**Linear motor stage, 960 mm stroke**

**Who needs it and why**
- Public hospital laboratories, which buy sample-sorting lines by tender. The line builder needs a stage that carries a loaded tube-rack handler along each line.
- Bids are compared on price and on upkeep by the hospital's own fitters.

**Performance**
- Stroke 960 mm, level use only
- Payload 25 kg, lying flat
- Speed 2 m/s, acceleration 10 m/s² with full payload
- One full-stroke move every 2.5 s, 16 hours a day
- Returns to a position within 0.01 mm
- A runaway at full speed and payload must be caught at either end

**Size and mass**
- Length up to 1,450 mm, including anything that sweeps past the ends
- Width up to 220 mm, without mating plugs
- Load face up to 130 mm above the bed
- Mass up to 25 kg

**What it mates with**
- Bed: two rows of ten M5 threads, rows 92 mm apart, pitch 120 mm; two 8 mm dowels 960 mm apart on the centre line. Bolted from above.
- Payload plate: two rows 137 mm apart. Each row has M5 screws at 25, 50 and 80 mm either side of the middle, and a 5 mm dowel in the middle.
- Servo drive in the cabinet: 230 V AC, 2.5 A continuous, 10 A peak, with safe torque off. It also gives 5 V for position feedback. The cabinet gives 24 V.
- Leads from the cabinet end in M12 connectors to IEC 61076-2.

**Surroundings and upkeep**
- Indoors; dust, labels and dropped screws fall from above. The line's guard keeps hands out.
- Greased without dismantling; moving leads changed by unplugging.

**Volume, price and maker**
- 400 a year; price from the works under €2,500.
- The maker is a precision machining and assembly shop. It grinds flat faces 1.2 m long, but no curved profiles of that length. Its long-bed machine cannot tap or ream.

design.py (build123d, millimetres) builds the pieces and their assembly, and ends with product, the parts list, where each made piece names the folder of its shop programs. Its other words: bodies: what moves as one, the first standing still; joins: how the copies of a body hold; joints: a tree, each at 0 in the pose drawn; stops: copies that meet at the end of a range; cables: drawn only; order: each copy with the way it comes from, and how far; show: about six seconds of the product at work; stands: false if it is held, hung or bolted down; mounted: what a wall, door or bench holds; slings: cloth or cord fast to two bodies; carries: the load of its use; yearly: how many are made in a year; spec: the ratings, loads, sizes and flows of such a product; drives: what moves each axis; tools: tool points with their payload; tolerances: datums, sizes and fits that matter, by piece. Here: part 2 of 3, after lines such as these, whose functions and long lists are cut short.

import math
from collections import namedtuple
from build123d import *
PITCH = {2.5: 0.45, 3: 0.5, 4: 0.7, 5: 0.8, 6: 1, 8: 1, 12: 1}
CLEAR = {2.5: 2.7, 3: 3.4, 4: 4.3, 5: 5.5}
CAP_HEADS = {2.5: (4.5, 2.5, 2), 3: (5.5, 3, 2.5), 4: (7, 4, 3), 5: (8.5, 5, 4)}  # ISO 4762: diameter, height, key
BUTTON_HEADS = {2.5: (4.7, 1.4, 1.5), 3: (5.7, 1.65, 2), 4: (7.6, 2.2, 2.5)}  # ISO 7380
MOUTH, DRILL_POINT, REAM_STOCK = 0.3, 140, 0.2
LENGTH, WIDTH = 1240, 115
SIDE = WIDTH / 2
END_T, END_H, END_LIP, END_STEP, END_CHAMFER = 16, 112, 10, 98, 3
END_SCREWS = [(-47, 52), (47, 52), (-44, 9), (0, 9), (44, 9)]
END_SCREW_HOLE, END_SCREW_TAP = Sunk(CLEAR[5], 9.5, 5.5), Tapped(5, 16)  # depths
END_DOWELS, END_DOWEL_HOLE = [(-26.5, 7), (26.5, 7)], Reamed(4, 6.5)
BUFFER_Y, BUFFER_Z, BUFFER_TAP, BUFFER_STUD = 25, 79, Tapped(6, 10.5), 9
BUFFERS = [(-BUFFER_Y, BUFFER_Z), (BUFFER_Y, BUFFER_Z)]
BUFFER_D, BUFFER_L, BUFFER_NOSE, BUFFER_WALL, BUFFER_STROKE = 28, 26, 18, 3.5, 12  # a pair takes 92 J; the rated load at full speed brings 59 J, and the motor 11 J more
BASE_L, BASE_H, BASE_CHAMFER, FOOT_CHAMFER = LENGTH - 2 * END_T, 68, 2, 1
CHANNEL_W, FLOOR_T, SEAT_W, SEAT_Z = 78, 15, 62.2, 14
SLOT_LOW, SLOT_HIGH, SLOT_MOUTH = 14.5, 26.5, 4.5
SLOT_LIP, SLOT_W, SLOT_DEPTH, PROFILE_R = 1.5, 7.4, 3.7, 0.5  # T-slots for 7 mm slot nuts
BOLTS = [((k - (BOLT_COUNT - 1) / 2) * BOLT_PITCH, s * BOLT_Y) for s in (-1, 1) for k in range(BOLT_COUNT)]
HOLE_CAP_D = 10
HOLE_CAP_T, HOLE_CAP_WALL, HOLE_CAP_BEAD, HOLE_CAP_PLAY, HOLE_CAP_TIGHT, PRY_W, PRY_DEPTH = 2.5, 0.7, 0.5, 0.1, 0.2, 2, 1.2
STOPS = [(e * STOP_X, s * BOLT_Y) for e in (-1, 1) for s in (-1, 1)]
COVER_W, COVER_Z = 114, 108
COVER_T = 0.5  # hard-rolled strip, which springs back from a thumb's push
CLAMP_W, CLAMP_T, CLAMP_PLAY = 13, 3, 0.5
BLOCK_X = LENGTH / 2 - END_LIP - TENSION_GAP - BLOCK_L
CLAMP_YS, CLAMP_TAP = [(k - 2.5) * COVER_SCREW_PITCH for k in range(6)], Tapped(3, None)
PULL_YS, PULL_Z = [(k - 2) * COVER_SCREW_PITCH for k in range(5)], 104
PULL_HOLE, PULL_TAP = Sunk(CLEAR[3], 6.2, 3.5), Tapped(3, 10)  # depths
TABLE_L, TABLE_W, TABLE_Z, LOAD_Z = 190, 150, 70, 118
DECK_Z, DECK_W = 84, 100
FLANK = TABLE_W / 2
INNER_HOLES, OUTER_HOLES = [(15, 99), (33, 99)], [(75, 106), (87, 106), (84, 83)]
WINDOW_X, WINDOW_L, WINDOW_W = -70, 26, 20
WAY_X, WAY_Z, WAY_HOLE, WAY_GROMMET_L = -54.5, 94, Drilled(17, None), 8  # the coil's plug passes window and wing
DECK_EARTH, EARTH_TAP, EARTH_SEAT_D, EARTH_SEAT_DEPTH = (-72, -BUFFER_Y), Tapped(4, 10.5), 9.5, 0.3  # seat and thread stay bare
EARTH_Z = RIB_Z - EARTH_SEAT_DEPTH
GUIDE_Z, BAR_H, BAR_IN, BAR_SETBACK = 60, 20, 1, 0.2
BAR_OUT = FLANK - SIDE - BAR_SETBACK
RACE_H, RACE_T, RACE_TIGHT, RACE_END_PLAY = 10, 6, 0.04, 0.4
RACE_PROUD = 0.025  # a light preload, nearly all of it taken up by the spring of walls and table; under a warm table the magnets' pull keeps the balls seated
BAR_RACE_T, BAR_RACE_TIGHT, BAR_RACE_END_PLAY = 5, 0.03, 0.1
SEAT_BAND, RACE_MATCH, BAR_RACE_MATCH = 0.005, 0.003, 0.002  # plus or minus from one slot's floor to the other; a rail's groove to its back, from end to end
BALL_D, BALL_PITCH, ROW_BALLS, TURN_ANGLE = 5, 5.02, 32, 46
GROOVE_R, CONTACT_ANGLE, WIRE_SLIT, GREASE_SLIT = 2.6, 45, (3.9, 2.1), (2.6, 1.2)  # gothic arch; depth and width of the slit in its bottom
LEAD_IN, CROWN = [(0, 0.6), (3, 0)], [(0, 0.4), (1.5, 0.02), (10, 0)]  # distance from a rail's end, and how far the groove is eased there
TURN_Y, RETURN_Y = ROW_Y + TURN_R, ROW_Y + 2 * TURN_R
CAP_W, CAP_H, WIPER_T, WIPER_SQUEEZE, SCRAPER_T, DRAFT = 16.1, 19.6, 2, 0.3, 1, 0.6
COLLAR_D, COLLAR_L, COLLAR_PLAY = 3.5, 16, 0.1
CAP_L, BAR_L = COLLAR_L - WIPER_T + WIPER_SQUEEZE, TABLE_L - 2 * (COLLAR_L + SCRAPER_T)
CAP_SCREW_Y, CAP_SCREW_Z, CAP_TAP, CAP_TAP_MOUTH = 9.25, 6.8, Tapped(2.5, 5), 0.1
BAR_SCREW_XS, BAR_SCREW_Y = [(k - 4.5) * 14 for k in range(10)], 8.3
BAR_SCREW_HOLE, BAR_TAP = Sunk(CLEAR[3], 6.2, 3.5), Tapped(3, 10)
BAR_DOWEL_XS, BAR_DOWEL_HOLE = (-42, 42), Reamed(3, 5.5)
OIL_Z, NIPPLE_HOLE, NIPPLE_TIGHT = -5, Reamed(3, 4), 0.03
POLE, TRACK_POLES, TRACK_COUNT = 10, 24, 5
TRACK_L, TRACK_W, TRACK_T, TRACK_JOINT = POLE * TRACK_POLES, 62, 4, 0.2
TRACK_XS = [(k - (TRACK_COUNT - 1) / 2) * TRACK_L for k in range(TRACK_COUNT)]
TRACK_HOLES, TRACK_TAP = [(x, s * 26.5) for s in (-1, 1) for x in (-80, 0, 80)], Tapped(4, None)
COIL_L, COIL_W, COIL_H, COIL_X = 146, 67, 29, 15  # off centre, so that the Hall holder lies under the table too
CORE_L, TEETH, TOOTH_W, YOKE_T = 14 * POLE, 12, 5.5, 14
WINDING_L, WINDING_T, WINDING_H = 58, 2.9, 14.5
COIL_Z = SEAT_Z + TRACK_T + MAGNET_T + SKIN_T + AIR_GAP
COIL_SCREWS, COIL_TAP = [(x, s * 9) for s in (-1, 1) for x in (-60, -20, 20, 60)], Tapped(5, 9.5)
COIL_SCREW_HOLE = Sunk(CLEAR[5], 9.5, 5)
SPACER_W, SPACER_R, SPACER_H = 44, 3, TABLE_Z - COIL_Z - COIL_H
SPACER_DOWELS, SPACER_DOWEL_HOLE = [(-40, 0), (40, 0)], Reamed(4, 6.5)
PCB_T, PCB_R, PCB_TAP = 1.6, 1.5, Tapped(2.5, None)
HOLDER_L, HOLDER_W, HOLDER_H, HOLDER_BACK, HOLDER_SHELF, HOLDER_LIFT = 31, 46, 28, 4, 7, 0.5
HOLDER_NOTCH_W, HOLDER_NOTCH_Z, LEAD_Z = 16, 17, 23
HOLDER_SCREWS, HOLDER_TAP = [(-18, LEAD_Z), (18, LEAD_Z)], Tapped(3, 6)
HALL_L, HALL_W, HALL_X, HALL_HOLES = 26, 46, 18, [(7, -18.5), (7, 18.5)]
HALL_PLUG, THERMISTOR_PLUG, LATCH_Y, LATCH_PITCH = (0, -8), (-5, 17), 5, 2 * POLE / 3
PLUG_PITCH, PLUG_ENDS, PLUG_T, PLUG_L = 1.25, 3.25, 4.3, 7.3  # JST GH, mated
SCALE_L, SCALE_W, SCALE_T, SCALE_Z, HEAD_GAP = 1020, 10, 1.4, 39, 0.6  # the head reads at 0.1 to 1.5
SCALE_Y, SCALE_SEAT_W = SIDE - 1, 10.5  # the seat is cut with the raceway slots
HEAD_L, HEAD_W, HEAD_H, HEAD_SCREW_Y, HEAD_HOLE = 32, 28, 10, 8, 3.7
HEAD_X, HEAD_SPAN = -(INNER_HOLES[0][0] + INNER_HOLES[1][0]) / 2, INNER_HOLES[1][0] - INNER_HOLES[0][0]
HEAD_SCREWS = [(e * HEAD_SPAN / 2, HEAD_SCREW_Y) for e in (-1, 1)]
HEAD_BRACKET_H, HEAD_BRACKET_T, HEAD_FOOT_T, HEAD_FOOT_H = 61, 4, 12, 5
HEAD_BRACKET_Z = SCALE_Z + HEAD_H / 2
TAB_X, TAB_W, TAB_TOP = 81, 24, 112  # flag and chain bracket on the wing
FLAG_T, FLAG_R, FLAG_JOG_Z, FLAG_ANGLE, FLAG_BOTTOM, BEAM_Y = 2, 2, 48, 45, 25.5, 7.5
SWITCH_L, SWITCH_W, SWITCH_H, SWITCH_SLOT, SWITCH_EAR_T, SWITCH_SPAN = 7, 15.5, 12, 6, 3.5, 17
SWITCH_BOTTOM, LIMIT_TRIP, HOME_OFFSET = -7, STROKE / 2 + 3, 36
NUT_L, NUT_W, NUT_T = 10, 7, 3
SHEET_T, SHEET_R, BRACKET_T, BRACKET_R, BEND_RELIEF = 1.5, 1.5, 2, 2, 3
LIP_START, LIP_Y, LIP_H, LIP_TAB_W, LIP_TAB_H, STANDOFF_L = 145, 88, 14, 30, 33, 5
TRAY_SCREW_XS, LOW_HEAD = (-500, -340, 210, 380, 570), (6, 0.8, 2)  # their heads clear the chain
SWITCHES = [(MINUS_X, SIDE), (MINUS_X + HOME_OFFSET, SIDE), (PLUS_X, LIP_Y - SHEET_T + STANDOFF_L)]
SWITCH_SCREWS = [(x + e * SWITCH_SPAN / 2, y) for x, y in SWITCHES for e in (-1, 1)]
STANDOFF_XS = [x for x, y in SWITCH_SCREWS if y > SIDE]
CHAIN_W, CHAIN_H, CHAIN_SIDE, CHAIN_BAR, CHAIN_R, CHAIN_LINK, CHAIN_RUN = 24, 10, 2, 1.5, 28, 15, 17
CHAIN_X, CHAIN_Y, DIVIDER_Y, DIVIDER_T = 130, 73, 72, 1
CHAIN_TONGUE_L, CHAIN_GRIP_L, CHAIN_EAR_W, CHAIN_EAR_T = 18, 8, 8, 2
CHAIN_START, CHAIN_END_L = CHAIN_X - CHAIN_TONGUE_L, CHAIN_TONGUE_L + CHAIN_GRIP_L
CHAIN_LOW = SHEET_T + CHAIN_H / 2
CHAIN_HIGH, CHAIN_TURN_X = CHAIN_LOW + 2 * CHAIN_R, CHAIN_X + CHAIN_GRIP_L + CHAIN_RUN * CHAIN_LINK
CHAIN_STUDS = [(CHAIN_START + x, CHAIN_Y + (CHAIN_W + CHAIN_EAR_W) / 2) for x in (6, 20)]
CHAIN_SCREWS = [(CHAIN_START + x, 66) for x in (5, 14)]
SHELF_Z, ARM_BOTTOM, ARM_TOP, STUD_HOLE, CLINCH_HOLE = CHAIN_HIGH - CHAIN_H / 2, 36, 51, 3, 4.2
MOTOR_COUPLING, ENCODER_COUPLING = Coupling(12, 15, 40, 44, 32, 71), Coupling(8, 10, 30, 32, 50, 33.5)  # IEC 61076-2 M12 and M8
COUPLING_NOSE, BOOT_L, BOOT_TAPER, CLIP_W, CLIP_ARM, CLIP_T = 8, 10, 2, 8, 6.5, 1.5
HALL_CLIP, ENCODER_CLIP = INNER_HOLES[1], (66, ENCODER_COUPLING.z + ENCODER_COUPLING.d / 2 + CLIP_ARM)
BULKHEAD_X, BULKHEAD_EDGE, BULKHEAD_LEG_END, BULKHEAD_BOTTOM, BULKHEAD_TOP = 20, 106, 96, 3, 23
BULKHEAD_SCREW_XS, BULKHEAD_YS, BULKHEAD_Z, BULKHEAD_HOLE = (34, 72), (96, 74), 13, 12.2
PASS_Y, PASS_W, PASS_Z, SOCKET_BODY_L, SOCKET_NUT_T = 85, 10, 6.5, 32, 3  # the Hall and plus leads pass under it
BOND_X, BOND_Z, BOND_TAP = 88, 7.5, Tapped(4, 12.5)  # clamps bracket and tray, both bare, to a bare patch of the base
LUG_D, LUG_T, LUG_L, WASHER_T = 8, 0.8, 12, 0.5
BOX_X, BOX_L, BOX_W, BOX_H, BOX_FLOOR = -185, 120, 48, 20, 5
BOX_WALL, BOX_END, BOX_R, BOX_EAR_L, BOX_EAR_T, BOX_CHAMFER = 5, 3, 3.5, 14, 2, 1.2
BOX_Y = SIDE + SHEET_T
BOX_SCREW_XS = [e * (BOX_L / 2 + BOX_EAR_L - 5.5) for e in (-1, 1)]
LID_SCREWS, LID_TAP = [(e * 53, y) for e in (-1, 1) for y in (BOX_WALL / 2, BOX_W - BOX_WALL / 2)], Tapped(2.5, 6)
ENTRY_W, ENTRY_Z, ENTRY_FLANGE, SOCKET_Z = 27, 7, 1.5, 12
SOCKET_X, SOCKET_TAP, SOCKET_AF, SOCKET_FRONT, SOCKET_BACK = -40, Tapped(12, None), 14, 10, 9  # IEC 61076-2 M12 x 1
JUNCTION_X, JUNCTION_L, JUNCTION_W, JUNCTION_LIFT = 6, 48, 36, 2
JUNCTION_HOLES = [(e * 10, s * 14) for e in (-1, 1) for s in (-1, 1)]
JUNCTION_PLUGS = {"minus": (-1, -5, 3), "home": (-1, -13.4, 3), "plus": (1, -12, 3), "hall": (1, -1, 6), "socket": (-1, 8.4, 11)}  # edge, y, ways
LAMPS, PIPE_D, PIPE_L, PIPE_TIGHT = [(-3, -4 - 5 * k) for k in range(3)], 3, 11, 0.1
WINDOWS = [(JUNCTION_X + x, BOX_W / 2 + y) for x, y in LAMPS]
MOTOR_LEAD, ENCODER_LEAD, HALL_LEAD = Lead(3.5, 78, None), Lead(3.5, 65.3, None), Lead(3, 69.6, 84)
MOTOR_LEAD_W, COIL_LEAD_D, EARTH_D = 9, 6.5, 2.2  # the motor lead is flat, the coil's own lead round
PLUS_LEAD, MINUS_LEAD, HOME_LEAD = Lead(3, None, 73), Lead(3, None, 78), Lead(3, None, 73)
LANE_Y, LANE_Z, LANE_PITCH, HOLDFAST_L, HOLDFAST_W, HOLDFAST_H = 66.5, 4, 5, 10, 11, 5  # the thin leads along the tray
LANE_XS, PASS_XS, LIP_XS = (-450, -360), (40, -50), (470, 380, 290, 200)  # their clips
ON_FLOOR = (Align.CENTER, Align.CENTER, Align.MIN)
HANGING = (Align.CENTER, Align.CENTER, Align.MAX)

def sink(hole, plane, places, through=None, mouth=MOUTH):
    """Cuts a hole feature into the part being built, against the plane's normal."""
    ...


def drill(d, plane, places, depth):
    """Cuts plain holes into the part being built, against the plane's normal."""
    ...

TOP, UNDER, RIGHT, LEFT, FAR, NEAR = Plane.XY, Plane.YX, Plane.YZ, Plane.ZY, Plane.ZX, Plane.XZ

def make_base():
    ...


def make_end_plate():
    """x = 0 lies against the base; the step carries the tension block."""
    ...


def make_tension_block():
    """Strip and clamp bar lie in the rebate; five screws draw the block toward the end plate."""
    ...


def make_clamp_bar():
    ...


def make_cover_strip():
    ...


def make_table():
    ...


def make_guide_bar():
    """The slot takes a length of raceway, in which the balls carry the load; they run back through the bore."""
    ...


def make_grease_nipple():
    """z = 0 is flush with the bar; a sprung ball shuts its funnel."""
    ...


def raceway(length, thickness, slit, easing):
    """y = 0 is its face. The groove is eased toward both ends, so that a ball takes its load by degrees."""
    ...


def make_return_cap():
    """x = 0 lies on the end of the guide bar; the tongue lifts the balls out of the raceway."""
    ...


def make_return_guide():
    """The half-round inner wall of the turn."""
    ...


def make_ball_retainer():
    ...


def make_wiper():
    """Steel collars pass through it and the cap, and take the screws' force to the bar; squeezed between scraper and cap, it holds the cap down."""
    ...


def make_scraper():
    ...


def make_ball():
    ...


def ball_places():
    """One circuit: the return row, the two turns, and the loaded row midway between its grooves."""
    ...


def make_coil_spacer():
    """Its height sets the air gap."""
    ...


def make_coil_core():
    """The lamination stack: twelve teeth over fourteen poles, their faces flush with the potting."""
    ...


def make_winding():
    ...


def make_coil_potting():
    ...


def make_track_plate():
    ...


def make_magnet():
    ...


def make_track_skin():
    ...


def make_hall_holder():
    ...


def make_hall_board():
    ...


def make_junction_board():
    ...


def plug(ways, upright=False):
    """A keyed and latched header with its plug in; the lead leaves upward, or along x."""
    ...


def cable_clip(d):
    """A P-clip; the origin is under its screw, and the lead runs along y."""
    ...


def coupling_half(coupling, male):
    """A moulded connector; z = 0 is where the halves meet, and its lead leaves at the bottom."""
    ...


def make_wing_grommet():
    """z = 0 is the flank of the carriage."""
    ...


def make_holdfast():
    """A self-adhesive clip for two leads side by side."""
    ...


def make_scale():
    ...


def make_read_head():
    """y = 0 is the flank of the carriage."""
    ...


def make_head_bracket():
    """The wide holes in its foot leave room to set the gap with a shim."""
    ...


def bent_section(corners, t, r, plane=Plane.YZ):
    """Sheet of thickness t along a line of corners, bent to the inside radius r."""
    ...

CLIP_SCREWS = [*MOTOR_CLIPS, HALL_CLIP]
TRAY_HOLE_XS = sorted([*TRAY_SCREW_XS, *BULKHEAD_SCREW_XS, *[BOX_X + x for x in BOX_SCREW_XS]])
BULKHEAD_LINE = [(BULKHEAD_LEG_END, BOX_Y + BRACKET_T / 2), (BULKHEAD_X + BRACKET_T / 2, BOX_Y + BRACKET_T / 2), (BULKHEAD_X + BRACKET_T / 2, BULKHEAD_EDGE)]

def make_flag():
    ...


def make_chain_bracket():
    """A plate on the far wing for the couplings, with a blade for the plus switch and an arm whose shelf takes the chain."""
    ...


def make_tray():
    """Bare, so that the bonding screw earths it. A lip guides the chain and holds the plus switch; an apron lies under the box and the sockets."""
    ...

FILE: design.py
def make_socket_bracket():
    """Bare stainless steel, which takes the leads' screens from the sockets' shells to the bonding screw."""
    with BuildPart() as bracket:
        extrude(bent_section(BULKHEAD_LINE, BRACKET_T, BRACKET_R, Plane.XY.offset(BULKHEAD_BOTTOM)), amount=BULKHEAD_TOP - BULKHEAD_BOTTOM, dir=TOP.z_dir)
        with BuildSketch(Plane.YZ.offset(BULKHEAD_X)):
            with Locations(*[(y, BULKHEAD_Z) for y in BULKHEAD_YS]):
                Circle(BULKHEAD_HOLE / 2)
            with Locations((PASS_Y, 0)):
                RectangleRounded(PASS_W, 2 * PASS_Z, BRACKET_R)
        extrude(amount=BRACKET_T, mode=Mode.SUBTRACT)
        drill(CLEAR[3], FAR, [(x, BOX_Y + BRACKET_T, SLOT_LOW) for x in BULKHEAD_SCREW_XS], BRACKET_T)
        drill(CLEAR[4], FAR, [(BOND_X, BOX_Y + BRACKET_T, BOND_Z)], BRACKET_T)
    return bracket.part


def make_drag_chain():
    """Two runs and the turn between them. The crossbars snap open, dividers keep the motor lead apart, and each end link grips the leads."""
    middle, inside, runs = CHAIN_LOW + CHAIN_R, CHAIN_H - 2 * CHAIN_BAR, (CHAIN_LOW, CHAIN_HIGH)
    line = [(CHAIN_X, CHAIN_LOW), (CHAIN_TURN_X, CHAIN_LOW), (CHAIN_TURN_X + CHAIN_R, middle), (CHAIN_TURN_X, CHAIN_HIGH), (CHAIN_X, CHAIN_HIGH)]
    with BuildPart() as chain:
        for y, height, width, mode in ((CHAIN_Y, CHAIN_H, CHAIN_W, Mode.ADD), (CHAIN_Y, inside, CHAIN_W - 2 * CHAIN_SIDE, Mode.SUBTRACT), (DIVIDER_Y, inside, DIVIDER_T, Mode.ADD)):
            with BuildSketch(Plane.XZ.offset(-y)):
                with BuildLine():
                    Line(*line[:2])
                    ThreePointArc(*line[1:4])
                    Line(*line[3:])
                trace(line_width=height)
            extrude(amount=width / 2, both=True, mode=mode)
        with BuildSketch(Plane.XZ.offset(-CHAIN_Y)):
            with Locations((CHAIN_TURN_X - CHAIN_RUN * CHAIN_LINK / 2, middle)), GridLocations(CHAIN_LINK, 2 * CHAIN_R, CHAIN_RUN, 2):
                Rectangle(CHAIN_LINK / 2, 2 * CHAIN_H)
            with Locations((CHAIN_TURN_X, middle)), PolarLocations(CHAIN_R, 6, -75, 180):
                Rectangle(1.5 * CHAIN_H, CHAIN_LINK / 2)
        extrude(amount=CHAIN_W / 2 - CHAIN_SIDE, both=True, mode=Mode.SUBTRACT)
        with BuildSketch(Plane.YZ.offset(CHAIN_X)):
            with Locations(*[(CHAIN_Y, z) for z in runs]):
                Rectangle(CHAIN_W, CHAIN_H)
            with Locations(*[(MOTOR_LEAD.chain_y, z) for z in runs]):
                SlotOverall(MOTOR_LEAD_W, MOTOR_LEAD.d, mode=Mode.SUBTRACT)
            for lead in (ENCODER_LEAD, HALL_LEAD):
                with Locations(*[(lead.chain_y, z) for z in runs]):
                    Circle(lead.d / 2, mode=Mode.SUBTRACT)
        extrude(amount=CHAIN_GRIP_L)
        with Locations(*[(CHAIN_START, CHAIN_Y, z) for z in (SHEET_T, SHELF_Z)]):
            Box(CHAIN_TONGUE_L, CHAIN_W, CHAIN_BAR, align=(Align.MIN, Align.CENTER, Align.MIN))
        with Locations((CHAIN_START, CHAIN_Y + CHAIN_W / 2, SHEET_T)):
            Box(CHAIN_END_L, CHAIN_EAR_W, CHAIN_EAR_T, align=(Align.MIN, Align.MIN, Align.MIN))
        drill(CLEAR[3], UNDER, [(x, y, SHEET_T) for x, y in CHAIN_STUDS] + [(x, y, SHELF_Z) for x, y in CHAIN_SCREWS], CHAIN_EAR_T)
    return chain.part


def make_switch():
    with BuildPart() as switch:
        with BuildSketch(Plane.XZ):
            SlotCenterToCenter(SWITCH_SPAN, NUT_W)
            with GridLocations(SWITCH_SPAN, 0, 2, 1):
                Circle(CLEAR[3] / 2, mode=Mode.SUBTRACT)
        extrude(amount=-SWITCH_EAR_T)
        with Locations((0, 0, SWITCH_BOTTOM)):
            Box(SWITCH_L, SWITCH_W, SWITCH_H, align=(Align.CENTER, Align.MIN, Align.MIN))
        with Locations((0, BEAM_Y, SWITCH_BOTTOM / 2)):
            Box(SWITCH_L, SWITCH_SLOT, SWITCH_H, align=ON_FLOOR, mode=Mode.SUBTRACT)
    return switch.part


def make_slot_nut():
    with BuildPart() as nut:
        Box(NUT_L, NUT_T, NUT_W, align=(Align.CENTER, Align.MAX, Align.CENTER))
        chamfer(nut.edges().filter_by(Axis.X), MOUTH)
        drill(3, FAR, [(0, 0, 0)], NUT_T)
    return nut.part


# ---------------------------------------------------------------- connector box

EAR_HOLES = [(x, SLOT_LOW - SHEET_T) for x in BOX_SCREW_XS]


def make_connector_box():
    with BuildPart() as box:
        with BuildSketch() as plan:
            Rectangle(BOX_L, BOX_W, align=(Align.CENTER, Align.MIN))
            Rectangle(BOX_L + 2 * BOX_EAR_L, BOX_EAR_T, align=(Align.CENTER, Align.MIN))
            fillet(plan.vertices().filter_by(lambda v: abs(abs(v.X) - BOX_L / 2) < 0.01 and v.Y > 0), BOX_R)
        extrude(amount=BOX_H)
        chamfer(box.edges().group_by(Axis.Z)[0].sort_by(Axis.Y)[0], BOX_CHAMFER)
        with BuildSketch(Plane.XY.offset(BOX_FLOOR)):
            with Locations((0, BOX_W / 2)):
                RectangleRounded(BOX_L - 2 * BOX_END, BOX_W - 2 * BOX_WALL, BOX_R)
        extrude(amount=BOX_H, mode=Mode.SUBTRACT)
        with Locations((0, BOX_W / 2, ENTRY_Z)):
            Box(BOX_L, ENTRY_W, BOX_H, align=ON_FLOOR, mode=Mode.SUBTRACT)
        drill(CLEAR[3], FAR, [(x, BOX_EAR_T, z) for x, z in EAR_HOLES], BOX_EAR_T)
        sink(SOCKET_TAP, FAR, [(SOCKET_X, BOX_W, SOCKET_Z)], through=BOX_WALL)
        sink(LID_TAP, TOP, [(x, y, BOX_H) for x, y in LID_SCREWS])
        sink(PCB_TAP, UNDER, [(JUNCTION_X + x, BOX_W / 2 + y, 0) for x, y in JUNCTION_HOLES], through=BOX_FLOOR)
    return box.part


def make_box_lid():
    with BuildPart() as lid:
        with BuildSketch():
            RectangleRounded(BOX_L, BOX_W, BOX_R, align=(Align.CENTER, Align.MIN))
            with Locations(*LID_SCREWS):
                Circle(CLEAR[2.5] / 2, mode=Mode.SUBTRACT)
            with Locations(*WINDOWS):
                Circle(PIPE_D / 2, mode=Mode.SUBTRACT)
        extrude(amount=SHEET_T)
    return lid.part


def make_light_pipe():
    """The head bears on the lid; a ring on the shank grips the reamed hole."""
    with BuildPart() as pipe:
        Cylinder(PIPE_D / 2 + 0.4, 0.8, align=ON_FLOOR)
        Cylinder((PIPE_D - PIPE_TIGHT) / 2, PIPE_L, align=HANGING)
        with Locations((0, 0, -SHEET_T / 2)):
            Cylinder((PIPE_D + PIPE_TIGHT) / 2, SHEET_T / 2)
    return pipe.part


def cable_entry(leads):
    """A slit rubber comb that slides into the notch in the box's end wall and grips the leads."""
    with BuildPart() as entry:
        with Locations((0, BOX_W / 2, BOX_H)):
            Box(BOX_END, ENTRY_W, BOX_H - ENTRY_Z, align=HANGING)
            with GridLocations(BOX_END + ENTRY_FLANGE, 0, 2, 1):
                Box(ENTRY_FLANGE, ENTRY_W + 2 * ENTRY_FLANGE, BOX_H - ENTRY_Z + ENTRY_FLANGE, align=HANGING)
        for lead in leads:
            drill(lead.d, RIGHT, [(BOX_END, lead.entry_y - BOX_Y, SOCKET_Z)], 2 * BOX_END)
    return entry.part


def socket(pins, on_lead=False):
    """M12 panel plug; z = 0 bears on the wall. One that is moulded onto a lead goes in from behind and takes a nut."""
    r, front = SOCKET_TAP.d / 2, SOCKET_FRONT + (BRACKET_T + SOCKET_NUT_T if on_lead else 0)
    with BuildPart() as body:
        with BuildSketch():
            RegularPolygon(SOCKET_AF / 2, 6, major_radius=False)
        extrude(amount=-SOCKET_NUT_T if on_lead else 2)
        Cylinder(r, front, align=ON_FLOOR)
        if on_lead:
            Cylinder(SOCKET_AF / 2 - MOUTH, SOCKET_BODY_L - BOOT_L, align=HANGING)
        else:
            Cylinder(r, BOX_WALL, align=HANGING)
        Cylinder(r - 1, SOCKET_BODY_L if on_lead else BOX_WALL + SOCKET_BACK, align=HANGING)
        drill(9.6, TOP, [(0, 0, front)], SOCKET_FRONT - 2)
        with PolarLocations(3, pins):
            Cylinder(0.4 if pins > 4 else 0.75, front - 3, align=ON_FLOOR)
        with Locations((0, 4.8, 0)):
            Box(1.2, 1.4, front - 1, align=ON_FLOOR)
    return body.part


def make_socket_nut():
    with BuildPart() as nut:
        with BuildSketch():
            RegularPolygon(SOCKET_AF / 2, 6, major_radius=False)
            Circle(SOCKET_TAP.d / 2, mode=Mode.SUBTRACT)
        extrude(amount=SOCKET_NUT_T)
    return nut.part


def make_earth_lug():
    with BuildPart() as lug:
        Cylinder(LUG_D / 2, LUG_T, align=ON_FLOOR)
        Box(LUG_L, 3, LUG_T, align=(Align.MIN, Align.CENTER, Align.MIN))
        with Locations((LUG_L, 0, 0)):
            Box(LUG_L / 2, 3, 3, align=(Align.MAX, Align.CENTER, Align.MIN))
        drill(CLEAR[4], TOP, [(0, 0, LUG_T)], LUG_T)
    return lug.part


# ---------------------------------------------------------------- standard parts

def make_hole_cap():
    """A thin cup that stands on the shoulder of its seat; a bead on its skirt grips, and a hook in the notch draws it."""
    r = HOLE_CAP_D / 2
    with BuildPart() as cap:
        Cylinder(r - HOLE_CAP_PLAY / 2, HOLE_CAP_T, align=HANGING)
        chamfer(cap.edges().sort_by(Axis.Z)[0], MOUTH / 2)
        with Locations((0, 0, -HOLE_CAP_T + HOLE_CAP_BEAD)):
            Cylinder(r + HOLE_CAP_TIGHT / 2, HOLE_CAP_BEAD, align=ON_FLOOR)
        drill(2 * (r - HOLE_CAP_WALL), TOP, [(0, 0, -HOLE_CAP_WALL)], HOLE_CAP_T)
        with Locations((r, 0, 0)):
            Box(PRY_W, PRY_W, PRY_DEPTH, align=HANGING, mode=Mode.SUBTRACT)
    return cap.part


def make_buffer():
    """A hollow barrel that folds outward, on a screw that a key reaches through its nose."""
    nose, belly = BUFFER_NOSE / 2, BUFFER_D / 2
    with BuildPart() as buffer:
        with BuildSketch(Plane.XZ):
            with BuildLine():
                Polyline((nose - BUFFER_WALL, BUFFER_WALL), (0, BUFFER_WALL), (0, 0), (nose, 0))
                ThreePointArc((nose, 0), (belly, BUFFER_L / 2), (nose, BUFFER_L))
                Line((nose, BUFFER_L), (nose - BUFFER_WALL, BUFFER_L))
                ThreePointArc((nose - BUFFER_WALL, BUFFER_L), (belly - BUFFER_WALL, BUFFER_L / 2), (nose - BUFFER_WALL, BUFFER_WALL))
            make_face()
        revolve(axis=Axis.Z)
        Cylinder(BUFFER_TAP.d / 2, BUFFER_STUD, align=HANGING)
    return buffer.part


def screw(d, length, button=False):
    """ISO 4762 socket cap screw, or ISO 7380 button head."""
    head_d, head_h, key = (BUTTON_HEADS if button else CAP_HEADS)[d]
    rim, crown = (head_d / 2, head_h * (0.15 if button else 0.9)), (key * 0.6 if button else head_d / 2 - 0.1 * head_h, head_h)
    with BuildPart() as part:
        with BuildSketch(Plane.XZ):
            with BuildLine():
                Polyline(crown, (0, head_h), (0, -length), (0.38 * d, -length), (d / 2, 0.12 * d - length), (d / 2, 0), (head_d / 2, 0), rim)
                RadiusArc(rim, crown, -head_d / 2) if button else Line(rim, crown)
            make_face()
        revolve(axis=Axis.Z)
        with BuildSketch(Plane.XY.offset(head_h)):
            RegularPolygon(key / 2, 6, major_radius=False)
        extrude(amount=-0.55 * head_h, mode=Mode.SUBTRACT)
    return part.part


def low_screw(d, length):
    """A socket screw with an ultra-low head."""
    head_d, head_h, key = LOW_HEAD
    with BuildPart() as part:
        Cylinder(d / 2, length, align=HANGING)
        chamfer(part.edges().sort_by(Axis.Z)[0], 0.12 * d)
        Cylinder(head_d / 2, head_h, align=ON_FLOOR)
        with BuildSketch(Plane.XY.offset(head_h)):
            RegularPolygon(key / 2, 6, major_radius=False)
        extrude(amount=-2 * head_h, mode=Mode.SUBTRACT)
    return part.part


def dowel(d, length):
    with BuildPart() as pin:
        Cylinder(d / 2, length, align=ON_FLOOR)
        chamfer(pin.edges().filter_by(GeomType.CIRCLE), d / 10)
    return pin.part


def make_stud():
    with BuildPart() as stud:
        Cylinder(STUD_HOLE / 2, 8, align=ON_FLOOR)
        chamfer(stud.edges().sort_by(Axis.Z)[-1], 0.36)
    return stud.part


def make_lock_nut():
    with BuildPart() as nut:
        with BuildSketch():
            RegularPolygon(2.75, 6, major_radius=False)
        extrude(amount=2.4)
        Cylinder(2.6, 4, align=ON_FLOOR)
        chamfer(nut.edges().sort_by(Axis.Z)[-1], 0.4)
        Hole(1.5)
    return nut.part


def make_lock_washer():
    with BuildPart() as washer:
        with BuildSketch():
            Circle(LUG_D / 2)
            Circle(CLEAR[4] / 2, mode=Mode.SUBTRACT)
            with PolarLocations(LUG_D / 2, 8):
                Circle(0.7, mode=Mode.SUBTRACT)
        extrude(amount=WASHER_T)
    return washer.part


def make_clinch_nut():
    with BuildPart() as nut:
        Cylinder(3.15, 1.5, align=ON_FLOOR)
        Cylinder(CLINCH_HOLE / 2, 0.9, align=HANGING)
        Hole(1.5)
    return nut.part


def spacer_ring(d, length, bore=CLEAR[2.5]):
    with BuildPart() as ring:
        Cylinder(d / 2, length, align=ON_FLOOR)
        Hole(bore / 2)
    return ring.part


def facing(plane, x, y, z):
    """Stands a screw or pin at a point, with its z along the plane's normal."""
    return Location(Plane(origin=(x, y, z), z_dir=plane.z_dir))


def upright(plane, x, y, z):
    """The same on a side face, with the piece's x pointing up."""
    return Location(Plane(origin=(x, y, z), x_dir=TOP.z_dir, z_dir=plane.z_dir))


# ---------------------------------------------------------------- assembly

ENDS = [Rot(0, 0, 180), Location()]
GUIDES = [turn * Pos(0, SIDE, GUIDE_Z) for turn in ENDS]
CAPS = [guide * turn * Pos(BAR_L / 2, 0, 0) for guide in GUIDES for turn in (Rot(0, 180, 0), Location())]
TRACKS = [Pos(x, 0, SEAT_Z) for x in TRACK_XS]
COIL, HEAD, BOX = Pos(COIL_X, 0, COIL_Z) * Rot(0, 0, 180), Pos(HEAD_X, FLANK, HEAD_BRACKET_Z), Pos(BOX_X, BOX_Y, SHEET_T)
HOLDER = COIL * Pos(COIL_L / 2, 0, 0)
HALL = HOLDER * Pos(HALL_X, 0, HOLDER_SHELF)
JUNCTION = BOX * Pos(JUNCTION_X, BOX_W / 2, BOX_FLOOR + JUNCTION_LIFT)

PLUG_AT = {name: JUNCTION * Pos(edge * (JUNCTION_L - PLUG_L) / 2, y, PCB_T) for name, (edge, y, ways) in JUNCTION_PLUGS.items()}
EARTHS = [upright(FAR, BOND_X, BOX_Y + BRACKET_T, BOND_Z) * Rot(0, 0, -90), Pos(*DECK_EARTH, EARTH_Z) * Rot(0, 0, 90)]
MOTOR_JOINT = facing(RIGHT, MOTOR_COUPLING.x, FLANK + BRACKET_T + CLIP_T + MOTOR_COUPLING.d / 2, MOTOR_COUPLING.z)
ENCODER_JOINT = facing(RIGHT, ENCODER_COUPLING.x, FLANK - CLIP_T - ENCODER_COUPLING.d / 2, ENCODER_COUPLING.z)
CLIPS, INNER_CLIP = [upright(FAR, x, FLANK + BRACKET_T, z) for x, z in CLIP_SCREWS], upright(NEAR, ENCODER_CLIP[0], FLANK, ENCODER_CLIP[1])
LEAD_SOCKETS = [upright(LEFT, BULKHEAD_X + BRACKET_T, y, BULKHEAD_Z) for y in BULKHEAD_YS]
FLOOR_HOLDFASTS = [Pos(x, y, SHEET_T) for xs, y in ((LANE_XS, LANE_Y), (PASS_XS, PASS_Y)) for x in xs]
LIP_HOLDFASTS = [Pos(x, LIP_Y, LIP_H - HOLDFAST_W / 2) * Rot(-90, 0, 0) for x in LIP_XS]
SLOT_NUTS = [(x, SLOT_LOW) for x in TRAY_HOLE_XS] + [(x, SLOT_HIGH) for x, y in SWITCH_SCREWS if y == SIDE]

if __name__ == "__main__":
    end_plate, block, clamp_bar, buffer, hole_cap = make_end_plate(), make_tension_block(), make_clamp_bar(), make_buffer(), make_hole_cap()
    guide_bar, return_cap, return_guide, ball = make_guide_bar(), make_return_cap(), make_return_guide(), make_ball()
    base_raceway, bar_raceway = raceway(BASE_L - RACE_END_PLAY, RACE_T, WIRE_SLIT, LEAD_IN), raceway(BAR_L - BAR_RACE_END_PLAY, BAR_RACE_T, GREASE_SLIT, CROWN)
    retainer, wiper, scraper, collar, holdfast = make_ball_retainer(), make_wiper(), make_scraper(), spacer_ring(COLLAR_D, COLLAR_L), make_holdfast()
    track_plate, magnet, track_skin, winding = make_track_plate(), make_magnet(), make_track_skin(), make_winding()
    switch, slot_nut, switch_plug, board_spacer, stud, nut, clinch_nut = make_switch(), make_slot_nut(), plug(3), spacer_ring(5, JUNCTION_LIFT), make_stud(), make_lock_nut(), make_clinch_nut()
    nipple, standoff, motor_clip, socket_nut, low3x6 = make_grease_nipple(), spacer_ring(CLINCH_HOLE, STANDOFF_L, 3), cable_clip(MOTOR_COUPLING.d), make_socket_nut(), low_screw(3, 6)
    m5x35, m5x25, m4x6, m3x25, m3x16, m3x12, m25x20 = screw(5, 35), screw(5, 25), screw(4, 6), screw(3, 25), screw(3, 16), screw(3, 12), screw(2.5, 20)
    b4x16, b4x12, b4x10, b3x10, b3x8, b3x6, b25x8, b25x6 = (screw(d, length, True) for d, length in ((4, 16), (4, 12), (4, 10), (3, 10), (3, 8), (3, 6), (2.5, 8), (2.5, 6)))
    dowel4, dowel3, light_pipe, earth_lug, lock_washer = dowel(4, 12), dowel(3, 10), make_light_pipe(), make_earth_lug(), make_lock_washer()
    assembly = Compound(children=[
        Location() * make_base(),  # Base-1
        *[guide * Pos(0, RACE_PROUD, 0) * base_raceway for guide in GUIDES],  # Raceway
        *[Pos(x, y, BASE_H) * hole_cap for x, y in BOLTS],  # Hole cap
        *[Pos(x, y, BASE_H) * m4x6 for x, y in STOPS],  # Stop screw
        *[end * Pos(BASE_L / 2, 0, 0) * end_plate for end in ENDS],  # End plate
        *[end * facing(RIGHT, BASE_L / 2 - 6, y, z) * dowel4 for end in ENDS for y, z in END_DOWELS],  # End dowel
        *[end * facing(RIGHT, LENGTH / 2 - END_SCREW_HOLE.head_depth, y, z) * m5x25 for end in ENDS for y, z in END_SCREWS],  # End screw
        *[end * facing(LEFT, BASE_L / 2, y, z) * buffer for end in ENDS for y, z in BUFFERS],  # Buffer
        *[end * Pos(BLOCK_X, 0, END_STEP) * block for end in ENDS],  # Tension block
        *[end * facing(RIGHT, LENGTH / 2 - PULL_HOLE.head_depth, y, PULL_Z) * m3x16 for end in ENDS for y in PULL_YS],  # Tension screw
        Pos(0, 0, COVER_Z - COVER_T) * make_cover_strip(),  # Cover strip-1
        *[end * Pos(BLOCK_X + CLAMP_W / 2, 0, COVER_Z) * clamp_bar for end in ENDS],  # Clamp bar
        *[end * Pos(BLOCK_X + CLAMP_W / 2, y, COVER_Z + CLAMP_T) * b3x10 for end in ENDS for y in CLAMP_YS],  # Clamp screw
        *[track * track_plate for track in TRACKS],  # Track plate
        *[track * Pos((k - (TRACK_POLES - 1) / 2) * POLE, 0, TRACK_T) * magnet for track in TRACKS for k in range(TRACK_POLES)],  # Magnet
        *[track * Pos(0, 0, TRACK_T) * track_skin for track in TRACKS],  # Track skin
        *[track * Pos(x, y, TRACK_T) * b4x12 for track in TRACKS for x, y in TRACK_HOLES],  # Track screw
        Location() * make_table(),  # Table-1
        *[guide * guide_bar for guide in GUIDES],  # Guide bar
        *[guide * Pos(0, BAR_IN, 0) * Rot(180, 0, 0) * bar_raceway for guide in GUIDES],  # Bar raceway
        *[guide * Pos(x, BAR_SCREW_Y, BAR_H / 2 - 5) * dowel3 for guide in GUIDES for x in BAR_DOWEL_XS],  # Bar dowel
        *[guide * facing(FAR, 0, BAR_OUT, OIL_Z) * nipple for guide in GUIDES],  # Grease nipple
        *[guide * facing(UNDER, x, BAR_SCREW_Y, BAR_SCREW_HOLE.head_depth - BAR_H / 2) * m3x25 for guide in GUIDES for x in BAR_SCREW_XS],  # Bar screw
        *[guide * Pos(x, y, 0) * ball for guide in GUIDES for x, y in ball_places()],  # Ball
        *[guide * retainer for guide in GUIDES],  # Ball retainer
        *[cap * return_cap for cap in CAPS],  # Return cap
        *[cap * Pos(0, TURN_Y, 0) * return_guide for cap in CAPS],  # Return guide
        *[cap * Location(Plane.YZ.offset(CAP_L)) * wiper for cap in CAPS],  # Wiper
        *[cap * facing(RIGHT, 0, CAP_SCREW_Y, s * CAP_SCREW_Z) * collar for cap in CAPS for s in (-1, 1)],  # Wiper collar
        *[cap * Location(Plane.YZ.offset(COLLAR_L)) * scraper for cap in CAPS],  # Scraper
        *[cap * facing(RIGHT, COLLAR_L + SCRAPER_T, CAP_SCREW_Y, s * CAP_SCREW_Z) * m25x20 for cap in CAPS for s in (-1, 1)],  # Return screw
        Pos(COIL_X, 0, TABLE_Z - SPACER_H) * make_coil_spacer(),  # Coil spacer-1
        *[Pos(COIL_X + x, y, TABLE_Z - 6) * dowel4 for x, y in SPACER_DOWELS],  # Spacer dowel
        COIL * make_coil_core(),  # Coil core-1
        *[COIL * Pos((k - (TEETH - 1) / 2) * CORE_L / TEETH, 0, COIL_H - YOKE_T - WINDING_H) * winding for k in range(TEETH)],  # Winding
        COIL * make_coil_potting(),  # Coil potting-1
        *[Pos(COIL_X + x, y, DECK_Z - COIL_SCREW_HOLE.head_depth) * m5x35 for x, y in COIL_SCREWS],  # Coil screw
        HOLDER * make_hall_holder(),  # Hall holder-1
        *[HOLDER * facing(RIGHT, HOLDER_BACK, y, z) * m3x12 for y, z in HOLDER_SCREWS],  # Holder screw
        HALL * make_hall_board(),  # Hall board-1
        HALL * Pos(*HALL_PLUG, PCB_T) * plug(6, True),  # Hall plug-1
        HALL * Pos(*THERMISTOR_PLUG, PCB_T) * plug(2, True),  # Thermistor plug-1
        *[HALL * Pos(x, y, PCB_T) * b25x8 for x, y in HALL_HOLES],  # Hall screw
        upright(FAR, WAY_X, FLANK, WAY_Z) * make_wing_grommet(),  # Wing grommet-1
        Pos(HEAD_X, SCALE_Y, SCALE_Z) * make_scale(),  # Scale-1
        HEAD * make_head_bracket(),  # Head bracket-1
        *[facing(FAR, -x, FLANK + HEAD_BRACKET_T, z) * b3x10 for x, z in INNER_HOLES],  # Head bracket screw
        HEAD * make_read_head(),  # Read head-1
        *[HEAD * Pos(x, y, HEAD_FOOT_H) * m3x12 for x, y in HEAD_SCREWS],  # Head screw
        Pos(-TAB_X, 0, 0) * make_flag(),  # Flag-1
        *[facing(FAR, -x, FLANK + FLAG_T, z) * b3x8 for x, z in OUTER_HOLES],  # Flag screw
        *[Pos(x, y, SLOT_HIGH) * switch for x, y in SWITCHES],  # Photo switch
        *[facing(FAR, x, y + SWITCH_EAR_T, SLOT_HIGH) * b3x8 for x, y in SWITCH_SCREWS],  # Switch screw
        *[facing(FAR, x, LIP_Y - SHEET_T, SLOT_HIGH) * standoff for x in STANDOFF_XS],  # Switch standoff
        *[Pos(x, SIDE - SLOT_LIP, z) * slot_nut for x, z in SLOT_NUTS],  # Slot nut
        Location() * make_tray(),  # Tray-1
        *[facing(FAR, x, BOX_Y, SLOT_LOW) * low3x6 for x in TRAY_SCREW_XS],  # Tray screw
        *[place * holdfast for place in FLOOR_HOLDFASTS + LIP_HOLDFASTS],  # Switch lead clip
        *[Pos(x, y, 0) * stud for x, y in CHAIN_STUDS],  # Chain stud
        *[Pos(x, y, SHEET_T + CHAIN_EAR_T) * nut for x, y in CHAIN_STUDS],  # Chain nut
        Location() * make_drag_chain(),  # Drag chain-1
        Location() * make_chain_bracket(),  # Chain bracket-1
        *[facing(FAR, x, FLANK + BRACKET_T, z) * b3x8 for x, z in OUTER_HOLES],  # Chain bracket screw
        *[place * clinch_nut for place in (*[facing(UNDER, x, y, SHELF_Z - BRACKET_T) for x, y in CHAIN_SCREWS], INNER_CLIP * facing(UNDER, 0, 0, -BRACKET_T))],  # Clinch nut
        *[Pos(x, y, SHELF_Z + CHAIN_BAR) * b3x6 for x, y in CHAIN_SCREWS],  # Chain screw
        MOTOR_JOINT * coupling_half(MOTOR_COUPLING, True),  # Coil plug-1
        MOTOR_JOINT * Rot(180, 0, 0) * coupling_half(MOTOR_COUPLING, False),  # Motor lead plug-1
        ENCODER_JOINT * coupling_half(ENCODER_COUPLING, True),  # Head plug-1
        ENCODER_JOINT * Rot(180, 0, 0) * coupling_half(ENCODER_COUPLING, False),  # Encoder lead plug-1
        *[place * motor_clip for place in CLIPS[:2]],  # Motor lead clip
        CLIPS[2] * cable_clip(HALL_LEAD.d),  # Hall lead clip-1
        *[place * Pos(0, 0, CLIP_T) * b3x10 for place in CLIPS],  # Clip screw
        INNER_CLIP * cable_clip(ENCODER_COUPLING.d),  # Encoder lead clip-1
        INNER_CLIP * Pos(0, 0, CLIP_T) * b3x6,  # Encoder clip screw-1
        Location() * make_socket_bracket(),  # Socket bracket-1
        *[facing(FAR, x, BOX_Y + BRACKET_T, SLOT_LOW) * b3x8 for x in BULKHEAD_SCREW_XS],  # Socket bracket screw
        LEAD_SOCKETS[0] * socket(4, True),  # Motor socket-1
        LEAD_SOCKETS[1] * socket(8, True),  # Encoder socket-1
        *[place * Pos(0, 0, BRACKET_T) * socket_nut for place in LEAD_SOCKETS],  # Socket nut
        *[place * lock_washer for place in EARTHS],  # Lock washer
        *[place * Pos(0, 0, WASHER_T) * earth_lug for place in EARTHS],  # Earth lug
        EARTHS[0] * Pos(0, 0, WASHER_T + LUG_T) * b4x16,  # Bonding screw-1
        EARTHS[1] * Pos(0, 0, WASHER_T + LUG_T) * b4x10,  # Earth screw-1
        BOX * make_connector_box(),  # Connector box-1
        *[BOX * facing(FAR, x, BOX_EAR_T, z) * b3x8 for x, z in EAR_HOLES],  # Box screw
        BOX * facing(FAR, SOCKET_X, BOX_W, SOCKET_Z) * socket(12),  # Signal socket-1
        BOX * Pos((BOX_L - BOX_END) / 2, 0, 0) * cable_entry([HALL_LEAD, PLUS_LEAD]),  # Chain grommet-1
        BOX * Pos((BOX_END - BOX_L) / 2, 0, 0) * cable_entry([MINUS_LEAD, HOME_LEAD]),  # Switch grommet-1
        JUNCTION * make_junction_board(),  # Junction board-1
        *[JUNCTION * Pos(x, y, -JUNCTION_LIFT) * board_spacer for x, y in JUNCTION_HOLES],  # Board spacer
        *[JUNCTION * Pos(x, y, PCB_T) * b25x8 for x, y in JUNCTION_HOLES],  # Board screw
        *[PLUG_AT[name] * switch_plug for name in ("minus", "home", "plus")],  # Switch plug
        PLUG_AT["hall"] * plug(6),  # Hall lead plug-1
        PLUG_AT["socket"] * plug(11),  # Signal plug-1
        BOX * Pos(0, 0, BOX_H) * make_box_lid(),  # Box lid-1
        *[BOX * Pos(x, y, BOX_H + SHEET_T) * light_pipe for x, y in WINDOWS],  # Light pipe
        *[BOX * Pos(x, y, BOX_H + SHEET_T) * b25x6 for x, y in LID_SCREWS],  # Lid screw
    ])


# ---------------------------------------------------------------- product

def copies(name, count, batch=0):
    """The names of one batch of a piece's copies."""
    return [f"{name}-{batch * count + k + 1}" for k in range(count)]


def made(name, material, finish):
    return {name: {"folder": name.lower().replace(" ", "_"), "material": material, "finish": finish}}


def bought(name, sold_as, finish=None, **more):
    return {name: {"bought": sold_as, **({"finish": finish} if finish else {}), **more}}


def thread(d, start, end, male=False):
    return {"male": male, "d": d, "pitch": PITCH[d], "from": start, "to": end}


def put(names, way, travel):
    return {"put": [names] if isinstance(names, str) else names, "from": way, "travel": travel}


UP, DOWN, PLUS, MINUS, OUT, IN = [0, 0, 1], [0, 0, -1], [1, 0, 0], [-1, 0, 0], [0, 1, 0], [0, -1, 0]
ANODISED, BLACK, STEEL = "aluminium", "blackened steel", "stainless steel"
CIRCUIT = len(ball_places())
COIL_UNIT = "iron-core linear motor coil unit 152 N continuous, 609 N peak, 2.5 A, with thermistor"
RACE_RAIL = "hardened and ground raceway rail for 5 mm balls"
MOTOR_CORD, ENCODER_CORD = "M12 S-coded connector, 3 poles and earth, screened, 630 V 12 A", "connector, 8 poles, screened, 30 V 1.5 A"
TRACK_UNIT = "linear motor magnet track segment 240 x 62, 10 mm poles"
COIL_PARTS = ["Coil core-1", *copies("Winding", TEETH), "Coil potting-1"]
LEAD_SOCKET_THREAD = [thread(SOCKET_TAP.d, [0, 0, SOCKET_FRONT + BRACKET_T + SOCKET_NUT_T], [0, 0, 0], True)]


def coupling_thread(coupling, male):
    return [thread(coupling.thread, [0, 0, 0], [0, 0, COUPLING_NOSE if male else -COUPLING_NOSE - 2], male)]


def guide_steps(g):
    """Fills one guide bar; the near one (g = 0) is the far one turned half round."""
    s, balls = 2 * g - 1, copies("Ball", CIRCUIT, g)
    steps = [{"put": [f"Guide bar-{g + 1}"]}, put(f"Bar raceway-{g + 1}", [0, -s, 0], 15), put(f"Grease nipple-{g + 1}", [0, s, 0], 10)]
    ends = [(2 * g + k + 1, [s * e, 0, 0], balls[ROW_BALLS + 3 * k:ROW_BALLS + 3 * k + 3]) for k, e in enumerate((-1, 1))]
    for n, way, turn in ends:
        steps += [put(ball, way, TABLE_L) for ball in balls[:ROW_BALLS]] if n % 2 == 0 else []
        steps += [put(f"Return guide-{n}", way, 15), *[put(ball, way, 15) for ball in turn], put(f"Return cap-{n}", way, 20)]
    steps += [*[put(ball, [0, -s, 0], 15) for ball in balls[-ROW_BALLS:]], put(f"Ball retainer-{g + 1}", [0, -s, 0], 15)]
    for n, way, turn in ends:
        steps += [put(f"Wiper-{n}", way, 10), put(copies("Wiper collar", 2, n - 1), way, 20), put(f"Scraper-{n}", way, 10), put(copies("Return screw", 2, n - 1), way, 25)]
    return steps


def track_steps(t):
    return [put([f"Track plate-{t + 1}", *copies("Magnet", TRACK_POLES, t), f"Track skin-{t + 1}"], UP, 70), put(copies("Track screw", len(TRACK_HOLES), t), UP, 70)]


def end_steps(e):
    way = [2 * e - 1, 0, 0]
    return [put(copies("End dowel", 2, e), way, 15),
            {"group": f"end {e + 1}", "steps": [{"put": [f"End plate-{e + 1}"]}, put(copies("Buffer", 2, e), [-way[0], 0, 0], 20)]},
            put(f"@end {e + 1}", way, 40), put(copies("End screw", len(END_SCREWS), e), way, 30)]


def at(place, x=0, y=0, z=0):
    return list((place * Pos(x, y, z)).position)


def cable(d, finish, on_carriage=(), on_frame=()):
    return {"d": d, "finish": finish, "through": [[body, list(p), way] for body, points in (("carriage", on_carriage), ("frame", on_frame)) for p, way in points]}


def chain_cable(lead, finish, on_carriage, on_frame):
    """From the carriage round the drag chain."""
    y = lead.chain_y
    return cable(lead.d, finish, [*on_carriage, ((CHAIN_X - 2, y, CHAIN_HIGH), PLUS), ((CHAIN_X + CHAIN_GRIP_L, y, CHAIN_HIGH), PLUS)],
                 [((CHAIN_TURN_X, y, CHAIN_HIGH), PLUS), ((CHAIN_TURN_X + CHAIN_R, y, CHAIN_LOW + CHAIN_R), DOWN), ((CHAIN_TURN_X, y, CHAIN_LOW), MINUS), ((CHAIN_START, y, CHAIN_LOW), MINUS), *on_frame])


def plug_mouth(name):
    edge = JUNCTION_PLUGS[name][0]
    return at(PLUG_AT[name], edge * PLUG_L / 2, 0, PLUG_T / 2), [-edge, 0, 0]


def into_box(lead, name):
    """Through a grommet to its plug on the junction board."""
    edge = JUNCTION_PLUGS[name][0]
    return [*[((BOX_X + edge * (BOX_L / 2 + x), lead.entry_y, ENTRY_HEIGHT), [-edge, 0, 0]) for x in (ENTRY_FLANGE, -BOX_END - ENTRY_FLANGE)], plug_mouth(name)]


def switch_foot(k):
    return (SWITCHES[k][0], SWITCHES[k][1] + BEAM_Y, SLOT_HIGH + SWITCH_BOTTOM), DOWN


def switch_cable(k, lead, name, lane):
    """From a switch at the minus end down onto the tray and along it."""
    return cable(lead.d, "black PVC", on_frame=[switch_foot(k), ((SWITCHES[k][0] + 16, lane, LANE_Z), PLUS), ((BOX_X - BOX_L, lane, LANE_Z), PLUS), *into_box(lead, name)])


def under_bulkhead(lane, beyond):
    return [((PASS_XS[0] + HOLDFAST_L, lane, LANE_Z), MINUS), ((PASS_XS[1] - beyond, lane, LANE_Z), MINUS)]


def bend_to(point, heading, r, way):
    """The end of a quarter turn of radius r."""
    return [p + r * (h + w) for p, h, w in zip(point, heading, way)], way


ENTRY_HEIGHT, COIL_BEND, THIN_BEND, EARTH_BEND, TAIL_Y = SHEET_T + SOCKET_Z, 20, 11, 7, 6
OVER_DECK, DOWN_FLANK = [math.sin(math.radians(35)), math.cos(math.radians(35)), 0], [math.cos(math.radians(50)), 0, -math.sin(math.radians(50))]
COIL_TAIL, HALL_TOP, HALL_RISE = at(HOLDER, z=LEAD_Z), at(HALL, *HALL_PLUG, PCB_T + PLUG_L), (WINDOW_X + 6, 4)
COIL_RISE, HALL_HELD = (COIL_TAIL[0] - COIL_BEND, 0, WAY_Z - COIL_BEND), at(CLIPS[2], -HALL_LEAD.d / 2 - CLIP_ARM, 0, HALL_LEAD.d / 2 + CLIP_T)
ENCODER_RISE, LIP_LANE = (CHAIN_START - THIN_BEND, ENCODER_LEAD.chain_y, CHAIN_HIGH - THIN_BEND), at(LIP_HOLDFASTS[0], 0, LANE_PITCH / 2, LANE_Z - SHEET_T)[1:]
SOCKET_TAILS, LUG_TAILS = [at(place, z=-SOCKET_BODY_L) for place in LEAD_SOCKETS], [at(place, LUG_L, 0, WASHER_T + 1.5) for place in EARTHS]
EARTH_TAIL = at(LEAD_SOCKETS[0], SOCKET_TAP.d / 2, 0, BOOT_L - SOCKET_BODY_L)

product = {
    "name": "Linear motor stage",
    "yearly": 400,
    "pieces": {
        **made("Base", "aluminium 6063-T6", ANODISED),
        **made("End plate", "aluminium 6061-T6", ANODISED),
        **made("Tension block", "aluminium 6061-T6", ANODISED),
        **made("Clamp bar", "stainless steel 304", STEEL),
        **made("Cover strip", "stainless spring steel 301", STEEL),
        **made("Table", "aluminium 6063-T6", ANODISED),
        **made("Guide bar", "steel C45", "steel"),
        **made("Return cap", "acetal (POM)", "light grey plastic"),
        **made("Return guide", "acetal (POM)", "white plastic"),
        **made("Ball retainer", "stainless spring steel 301", STEEL),
        **made("Wiper", "rubber NBR", "grey rubber"),
        **made("Scraper", "stainless steel 304", STEEL),
        **made("Coil spacer", "aluminium 6061-T6", ANODISED),
        **made("Hall holder", "phenolic laminate", "brown plastic"),
        **made("Hall board", "FR4", "black"),
        **made("Head bracket", "aluminium 6061-T6", ANODISED),
        **made("Flag", "stainless steel 304", STEEL),
        **made("Chain bracket", "aluminium 5052-H32", ANODISED),
        **made("Tray", "aluminium 5052-H32", "aluminium"),
        **made("Socket bracket", "stainless steel 304", STEEL),
        **made("Connector box", "aluminium 6061-T6", ANODISED),
        **made("Box lid", "stainless steel 304", STEEL),
        **made("Junction board", "FR4", "green"),
        **bought("Raceway", f"{RACE_RAIL}, {RACE_H} x {RACE_T} x {BASE_L}, with lead-ins, matched pair, groove to back within {RACE_MATCH}", "steel", material="bearing steel 100Cr6", grams=458),
        **bought("Bar raceway", f"{RACE_RAIL}, {RACE_H} x {BAR_RACE_T} x {BAR_L}, with crowned ends, matched pair, groove to back within {BAR_RACE_MATCH}", "steel", material="bearing steel 100Cr6", grams=50),
        **bought("Wiper collar", "stainless spacer 2.7 x 3.5 x 16", STEEL, material="stainless steel 304", grams=0.5),
        **bought("Grease nipple", "flush drive-in grease nipple 3 x 4, with ball valve", "nickel", material="brass", grams=0.2),
        **bought("Ball", "BALL 5"),
        **bought("Coil core", COIL_UNIT, "dark grey steel", material="electrical steel M270-35A", grams=990,
                 threads=[thread(COIL_TAP.d, [x, y, COIL_H], [x, y, COIL_H - COIL_TAP.depth]) for x, y in COIL_SCREWS]
                 + [thread(HOLDER_TAP.d, [CORE_L / 2, y, z], [CORE_L / 2 - HOLDER_TAP.depth, y, z]) for y, z in HOLDER_SCREWS]),
        **bought("Winding", COIL_UNIT, "copper", material="copper", grams=29),
        **bought("Coil potting", COIL_UNIT, "black plastic", material="epoxy", grams=100),
        **bought("Track plate", TRACK_UNIT, "nickel", material="steel", grams=463),
        **bought("Magnet", TRACK_UNIT, "nickel", material="NdFeB", grams=8.9),
        **bought("Track skin", TRACK_UNIT, STEEL, material="stainless steel 304", grams=19),
        **bought("Scale", "magnetic encoder scale tape 10 x 1.4, 2 mm poles, self-adhesive", "dark grey plastic", grams=62),

        **bought("Read head", "magnetic encoder read head 5 V, 1 micron, RS422", "black paint", material="zinc", grams=36, threads=[thread(3, [x, y, 0], [x, y, -HEAD_H]) for x, y in HEAD_SCREWS]),
        **bought("Photo switch", "slotted photoelectric sensor 24 V 15 mA, NPN, 6 mm slot", "black plastic", grams=4),
        **bought("Drag chain", "snap-open drag chain 7 x 20, R28, with dividers and strain-relief end links", "black plastic", material="PA6", grams=90),
        **bought("Buffer", "elastomer profile buffer 28 x 26 on an M6 screw, stroke 12, 29 J at every stroke, 46 J in an emergency", "black rubber", material="TPE", grams=12,
                 threads=[thread(BUFFER_TAP.d, [0, 0, 0], [0, 0, -BUFFER_STUD], True)]),
        **bought("Hole cap", "press-in cap for a 10 mm counterbore, 2.5 thick, with a pry notch", "black plastic", material="LDPE", grams=0.1),
        **bought("Slot nut", "slot nut M3, 10 x 7 x 3", "zinc steel", material="steel", grams=1.4, threads=[thread(3, [0, 0, 0], [0, -NUT_T, 0])]),
        **bought("Motor socket", f"{MOTOR_CORD}, male, for a panel, moulded on, with an earth tail", "nickel", material="brass", grams=18, threads=LEAD_SOCKET_THREAD),
        **bought("Motor lead plug", f"{MOTOR_CORD}, female, moulded on", "black plastic", material="TPU", grams=18, threads=coupling_thread(MOTOR_COUPLING, False)),
        **bought("Coil plug", f"{MOTOR_CORD}, male, moulded on", "black plastic", material="TPU", grams=18, threads=coupling_thread(MOTOR_COUPLING, True)),
        **bought("Encoder socket", f"M12 A-coded {ENCODER_CORD}, male, for a panel, moulded on", "nickel", material="brass", grams=17, threads=LEAD_SOCKET_THREAD),
        **bought("Encoder lead plug", f"M8 A-coded {ENCODER_CORD}, female, moulded on", "black plastic", material="TPU", grams=6, threads=coupling_thread(ENCODER_COUPLING, False)),
        **bought("Head plug", f"M8 A-coded {ENCODER_CORD}, male, moulded on", "black plastic", material="TPU", grams=6, threads=coupling_thread(ENCODER_COUPLING, True)),
        **bought("Socket nut", "panel nut M12 x 1, 14 across flats", "nickel", material="brass", grams=1.5, threads=[thread(SOCKET_TAP.d, [0, 0, 0], [0, 0, SOCKET_NUT_T])]),
        **bought("Signal socket", "M12 A-coded panel connector, 12 poles, 30 V 1.5 A", "nickel", material="brass", grams=11, threads=[thread(SOCKET_TAP.d, [0, 0, 0], [0, 0, -BOX_WALL], True)]),
        **bought("Hall plug", "JST GH connector, 6 ways, upright, with its plug", "white plastic", grams=0.4),
        **bought("Thermistor plug", "JST GH connector, 2 ways, upright, with its plug", "white plastic", grams=0.2),
        **bought("Switch plug", "JST GH connector, 3 ways, side entry, with its plug", "white plastic", grams=0.3),
        **bought("Hall lead plug", "JST GH connector, 6 ways, side entry, with its plug", "white plastic", grams=0.4),
        **bought("Signal plug", "JST GH connector, 11 ways, side entry, with its plug", "white plastic", grams=0.7),
        **bought("Chain grommet", "slit multi-cable grommet, 2 holes 11 apart", "black rubber", material="rubber EPDM", grams=2.7),
        **bought("Switch grommet", "slit multi-cable grommet, 2 holes 5 apart", "black rubber", material="rubber EPDM", grams=2.7),
        **bought("Wing grommet", "slit grommet 17 x 8, 2 holes", "black rubber", material="rubber EPDM", grams=2),
        **bought("Switch lead clip", "self-adhesive twin clip for 3 mm cables", "black plastic", material="PA6", grams=0.4),
        **bought("Motor lead clip", "nylon P-clip 15 mm", "black plastic", material="PA6", grams=0.9),
        **bought("Encoder lead clip", "nylon P-clip 10 mm", "black plastic", material="PA6", grams=0.7),
        **bought("Hall lead clip", "nylon P-clip 3 mm", "black plastic", material="PA6", grams=0.4),
        **bought("Earth lug", "ring terminal M4, 0.5 to 1.5 mm2", "tin", material="copper", grams=0.7),
        **bought("Lock washer", "toothed lock washer DIN 6797 for M4", "zinc steel", material="spring steel", grams=0.1),
        **bought("Board spacer", "nylon spacer 2.7 x 5 x 2", "white plastic", material="PA6", grams=0.1),
        **bought("Light pipe", "press-in light pipe 3 x 11", "clear", material="PC", grams=0.1),
        **bought("End dowel", "ISO2338 4x12"),
        **bought("Spacer dowel", "ISO2338 4x12"),
        **bought("Bar dowel", "ISO2338 3x10"),
        **bought("End screw", "ISO4762 M5x25", BLACK),
        **bought("Coil screw", "ISO4762 M5x35", BLACK),
        **bought("Bar screw", "ISO4762 M3x25", BLACK),
        **bought("Stop screw", "ISO4762 M4x6", STEEL),
        **bought("Tension screw", "ISO4762 M3x16", BLACK),
        **bought("Head screw", "ISO4762 M3x12", STEEL),
        **bought("Holder screw", "ISO4762 M3x12", STEEL),
        **bought("Return screw", "ISO4762 M2.5x20", STEEL),
        **bought("Bonding screw", "ISO7380 M4x16", "zinc steel"),
        **bought("Track screw", "ISO7380 M4x12", STEEL),
        **bought("Earth screw", "ISO7380 M4x10", "zinc steel"),
        **bought("Clamp screw", "ISO7380 M3x10", STEEL),
        **bought("Head bracket screw", "ISO7380 M3x10", STEEL),
        **bought("Clip screw", "ISO7380 M3x10", STEEL),
        **bought("Flag screw", "ISO7380 M3x8", STEEL),
        **bought("Switch screw", "ISO7380 M3x8", STEEL),
        **bought("Chain bracket screw", "ISO7380 M3x8", STEEL),
        **bought("Box screw", "ISO7380 M3x8", STEEL),
        **bought("Socket bracket screw", "ISO7380 M3x8", STEEL),
        **bought("Tray screw", "ultra-low-head cap screw M3x6", STEEL, material="stainless steel 304", grams=0.4, threads=[thread(3, [0, 0, 0], [0, 0, -6], True)]),
        **bought("Chain screw", "ISO7380 M3x6", STEEL),
        **bought("Encoder clip screw", "ISO7380 M3x6", STEEL),
        **bought("Board screw", "ISO7380 M2.5x8", STEEL),
        **bought("Hall screw", "ISO7380 M2.5x8", STEEL),
        **bought("Lid screw", "ISO7380 M2.5x6", STEEL),
        **bought("Chain stud", "STUD M3x8"),
        **bought("Chain nut", "ISO10511 M3"),
        **bought("Clinch nut", "CLINCH M3"),
        **bought("Switch standoff", "STANDOFF M3x5"),
    },
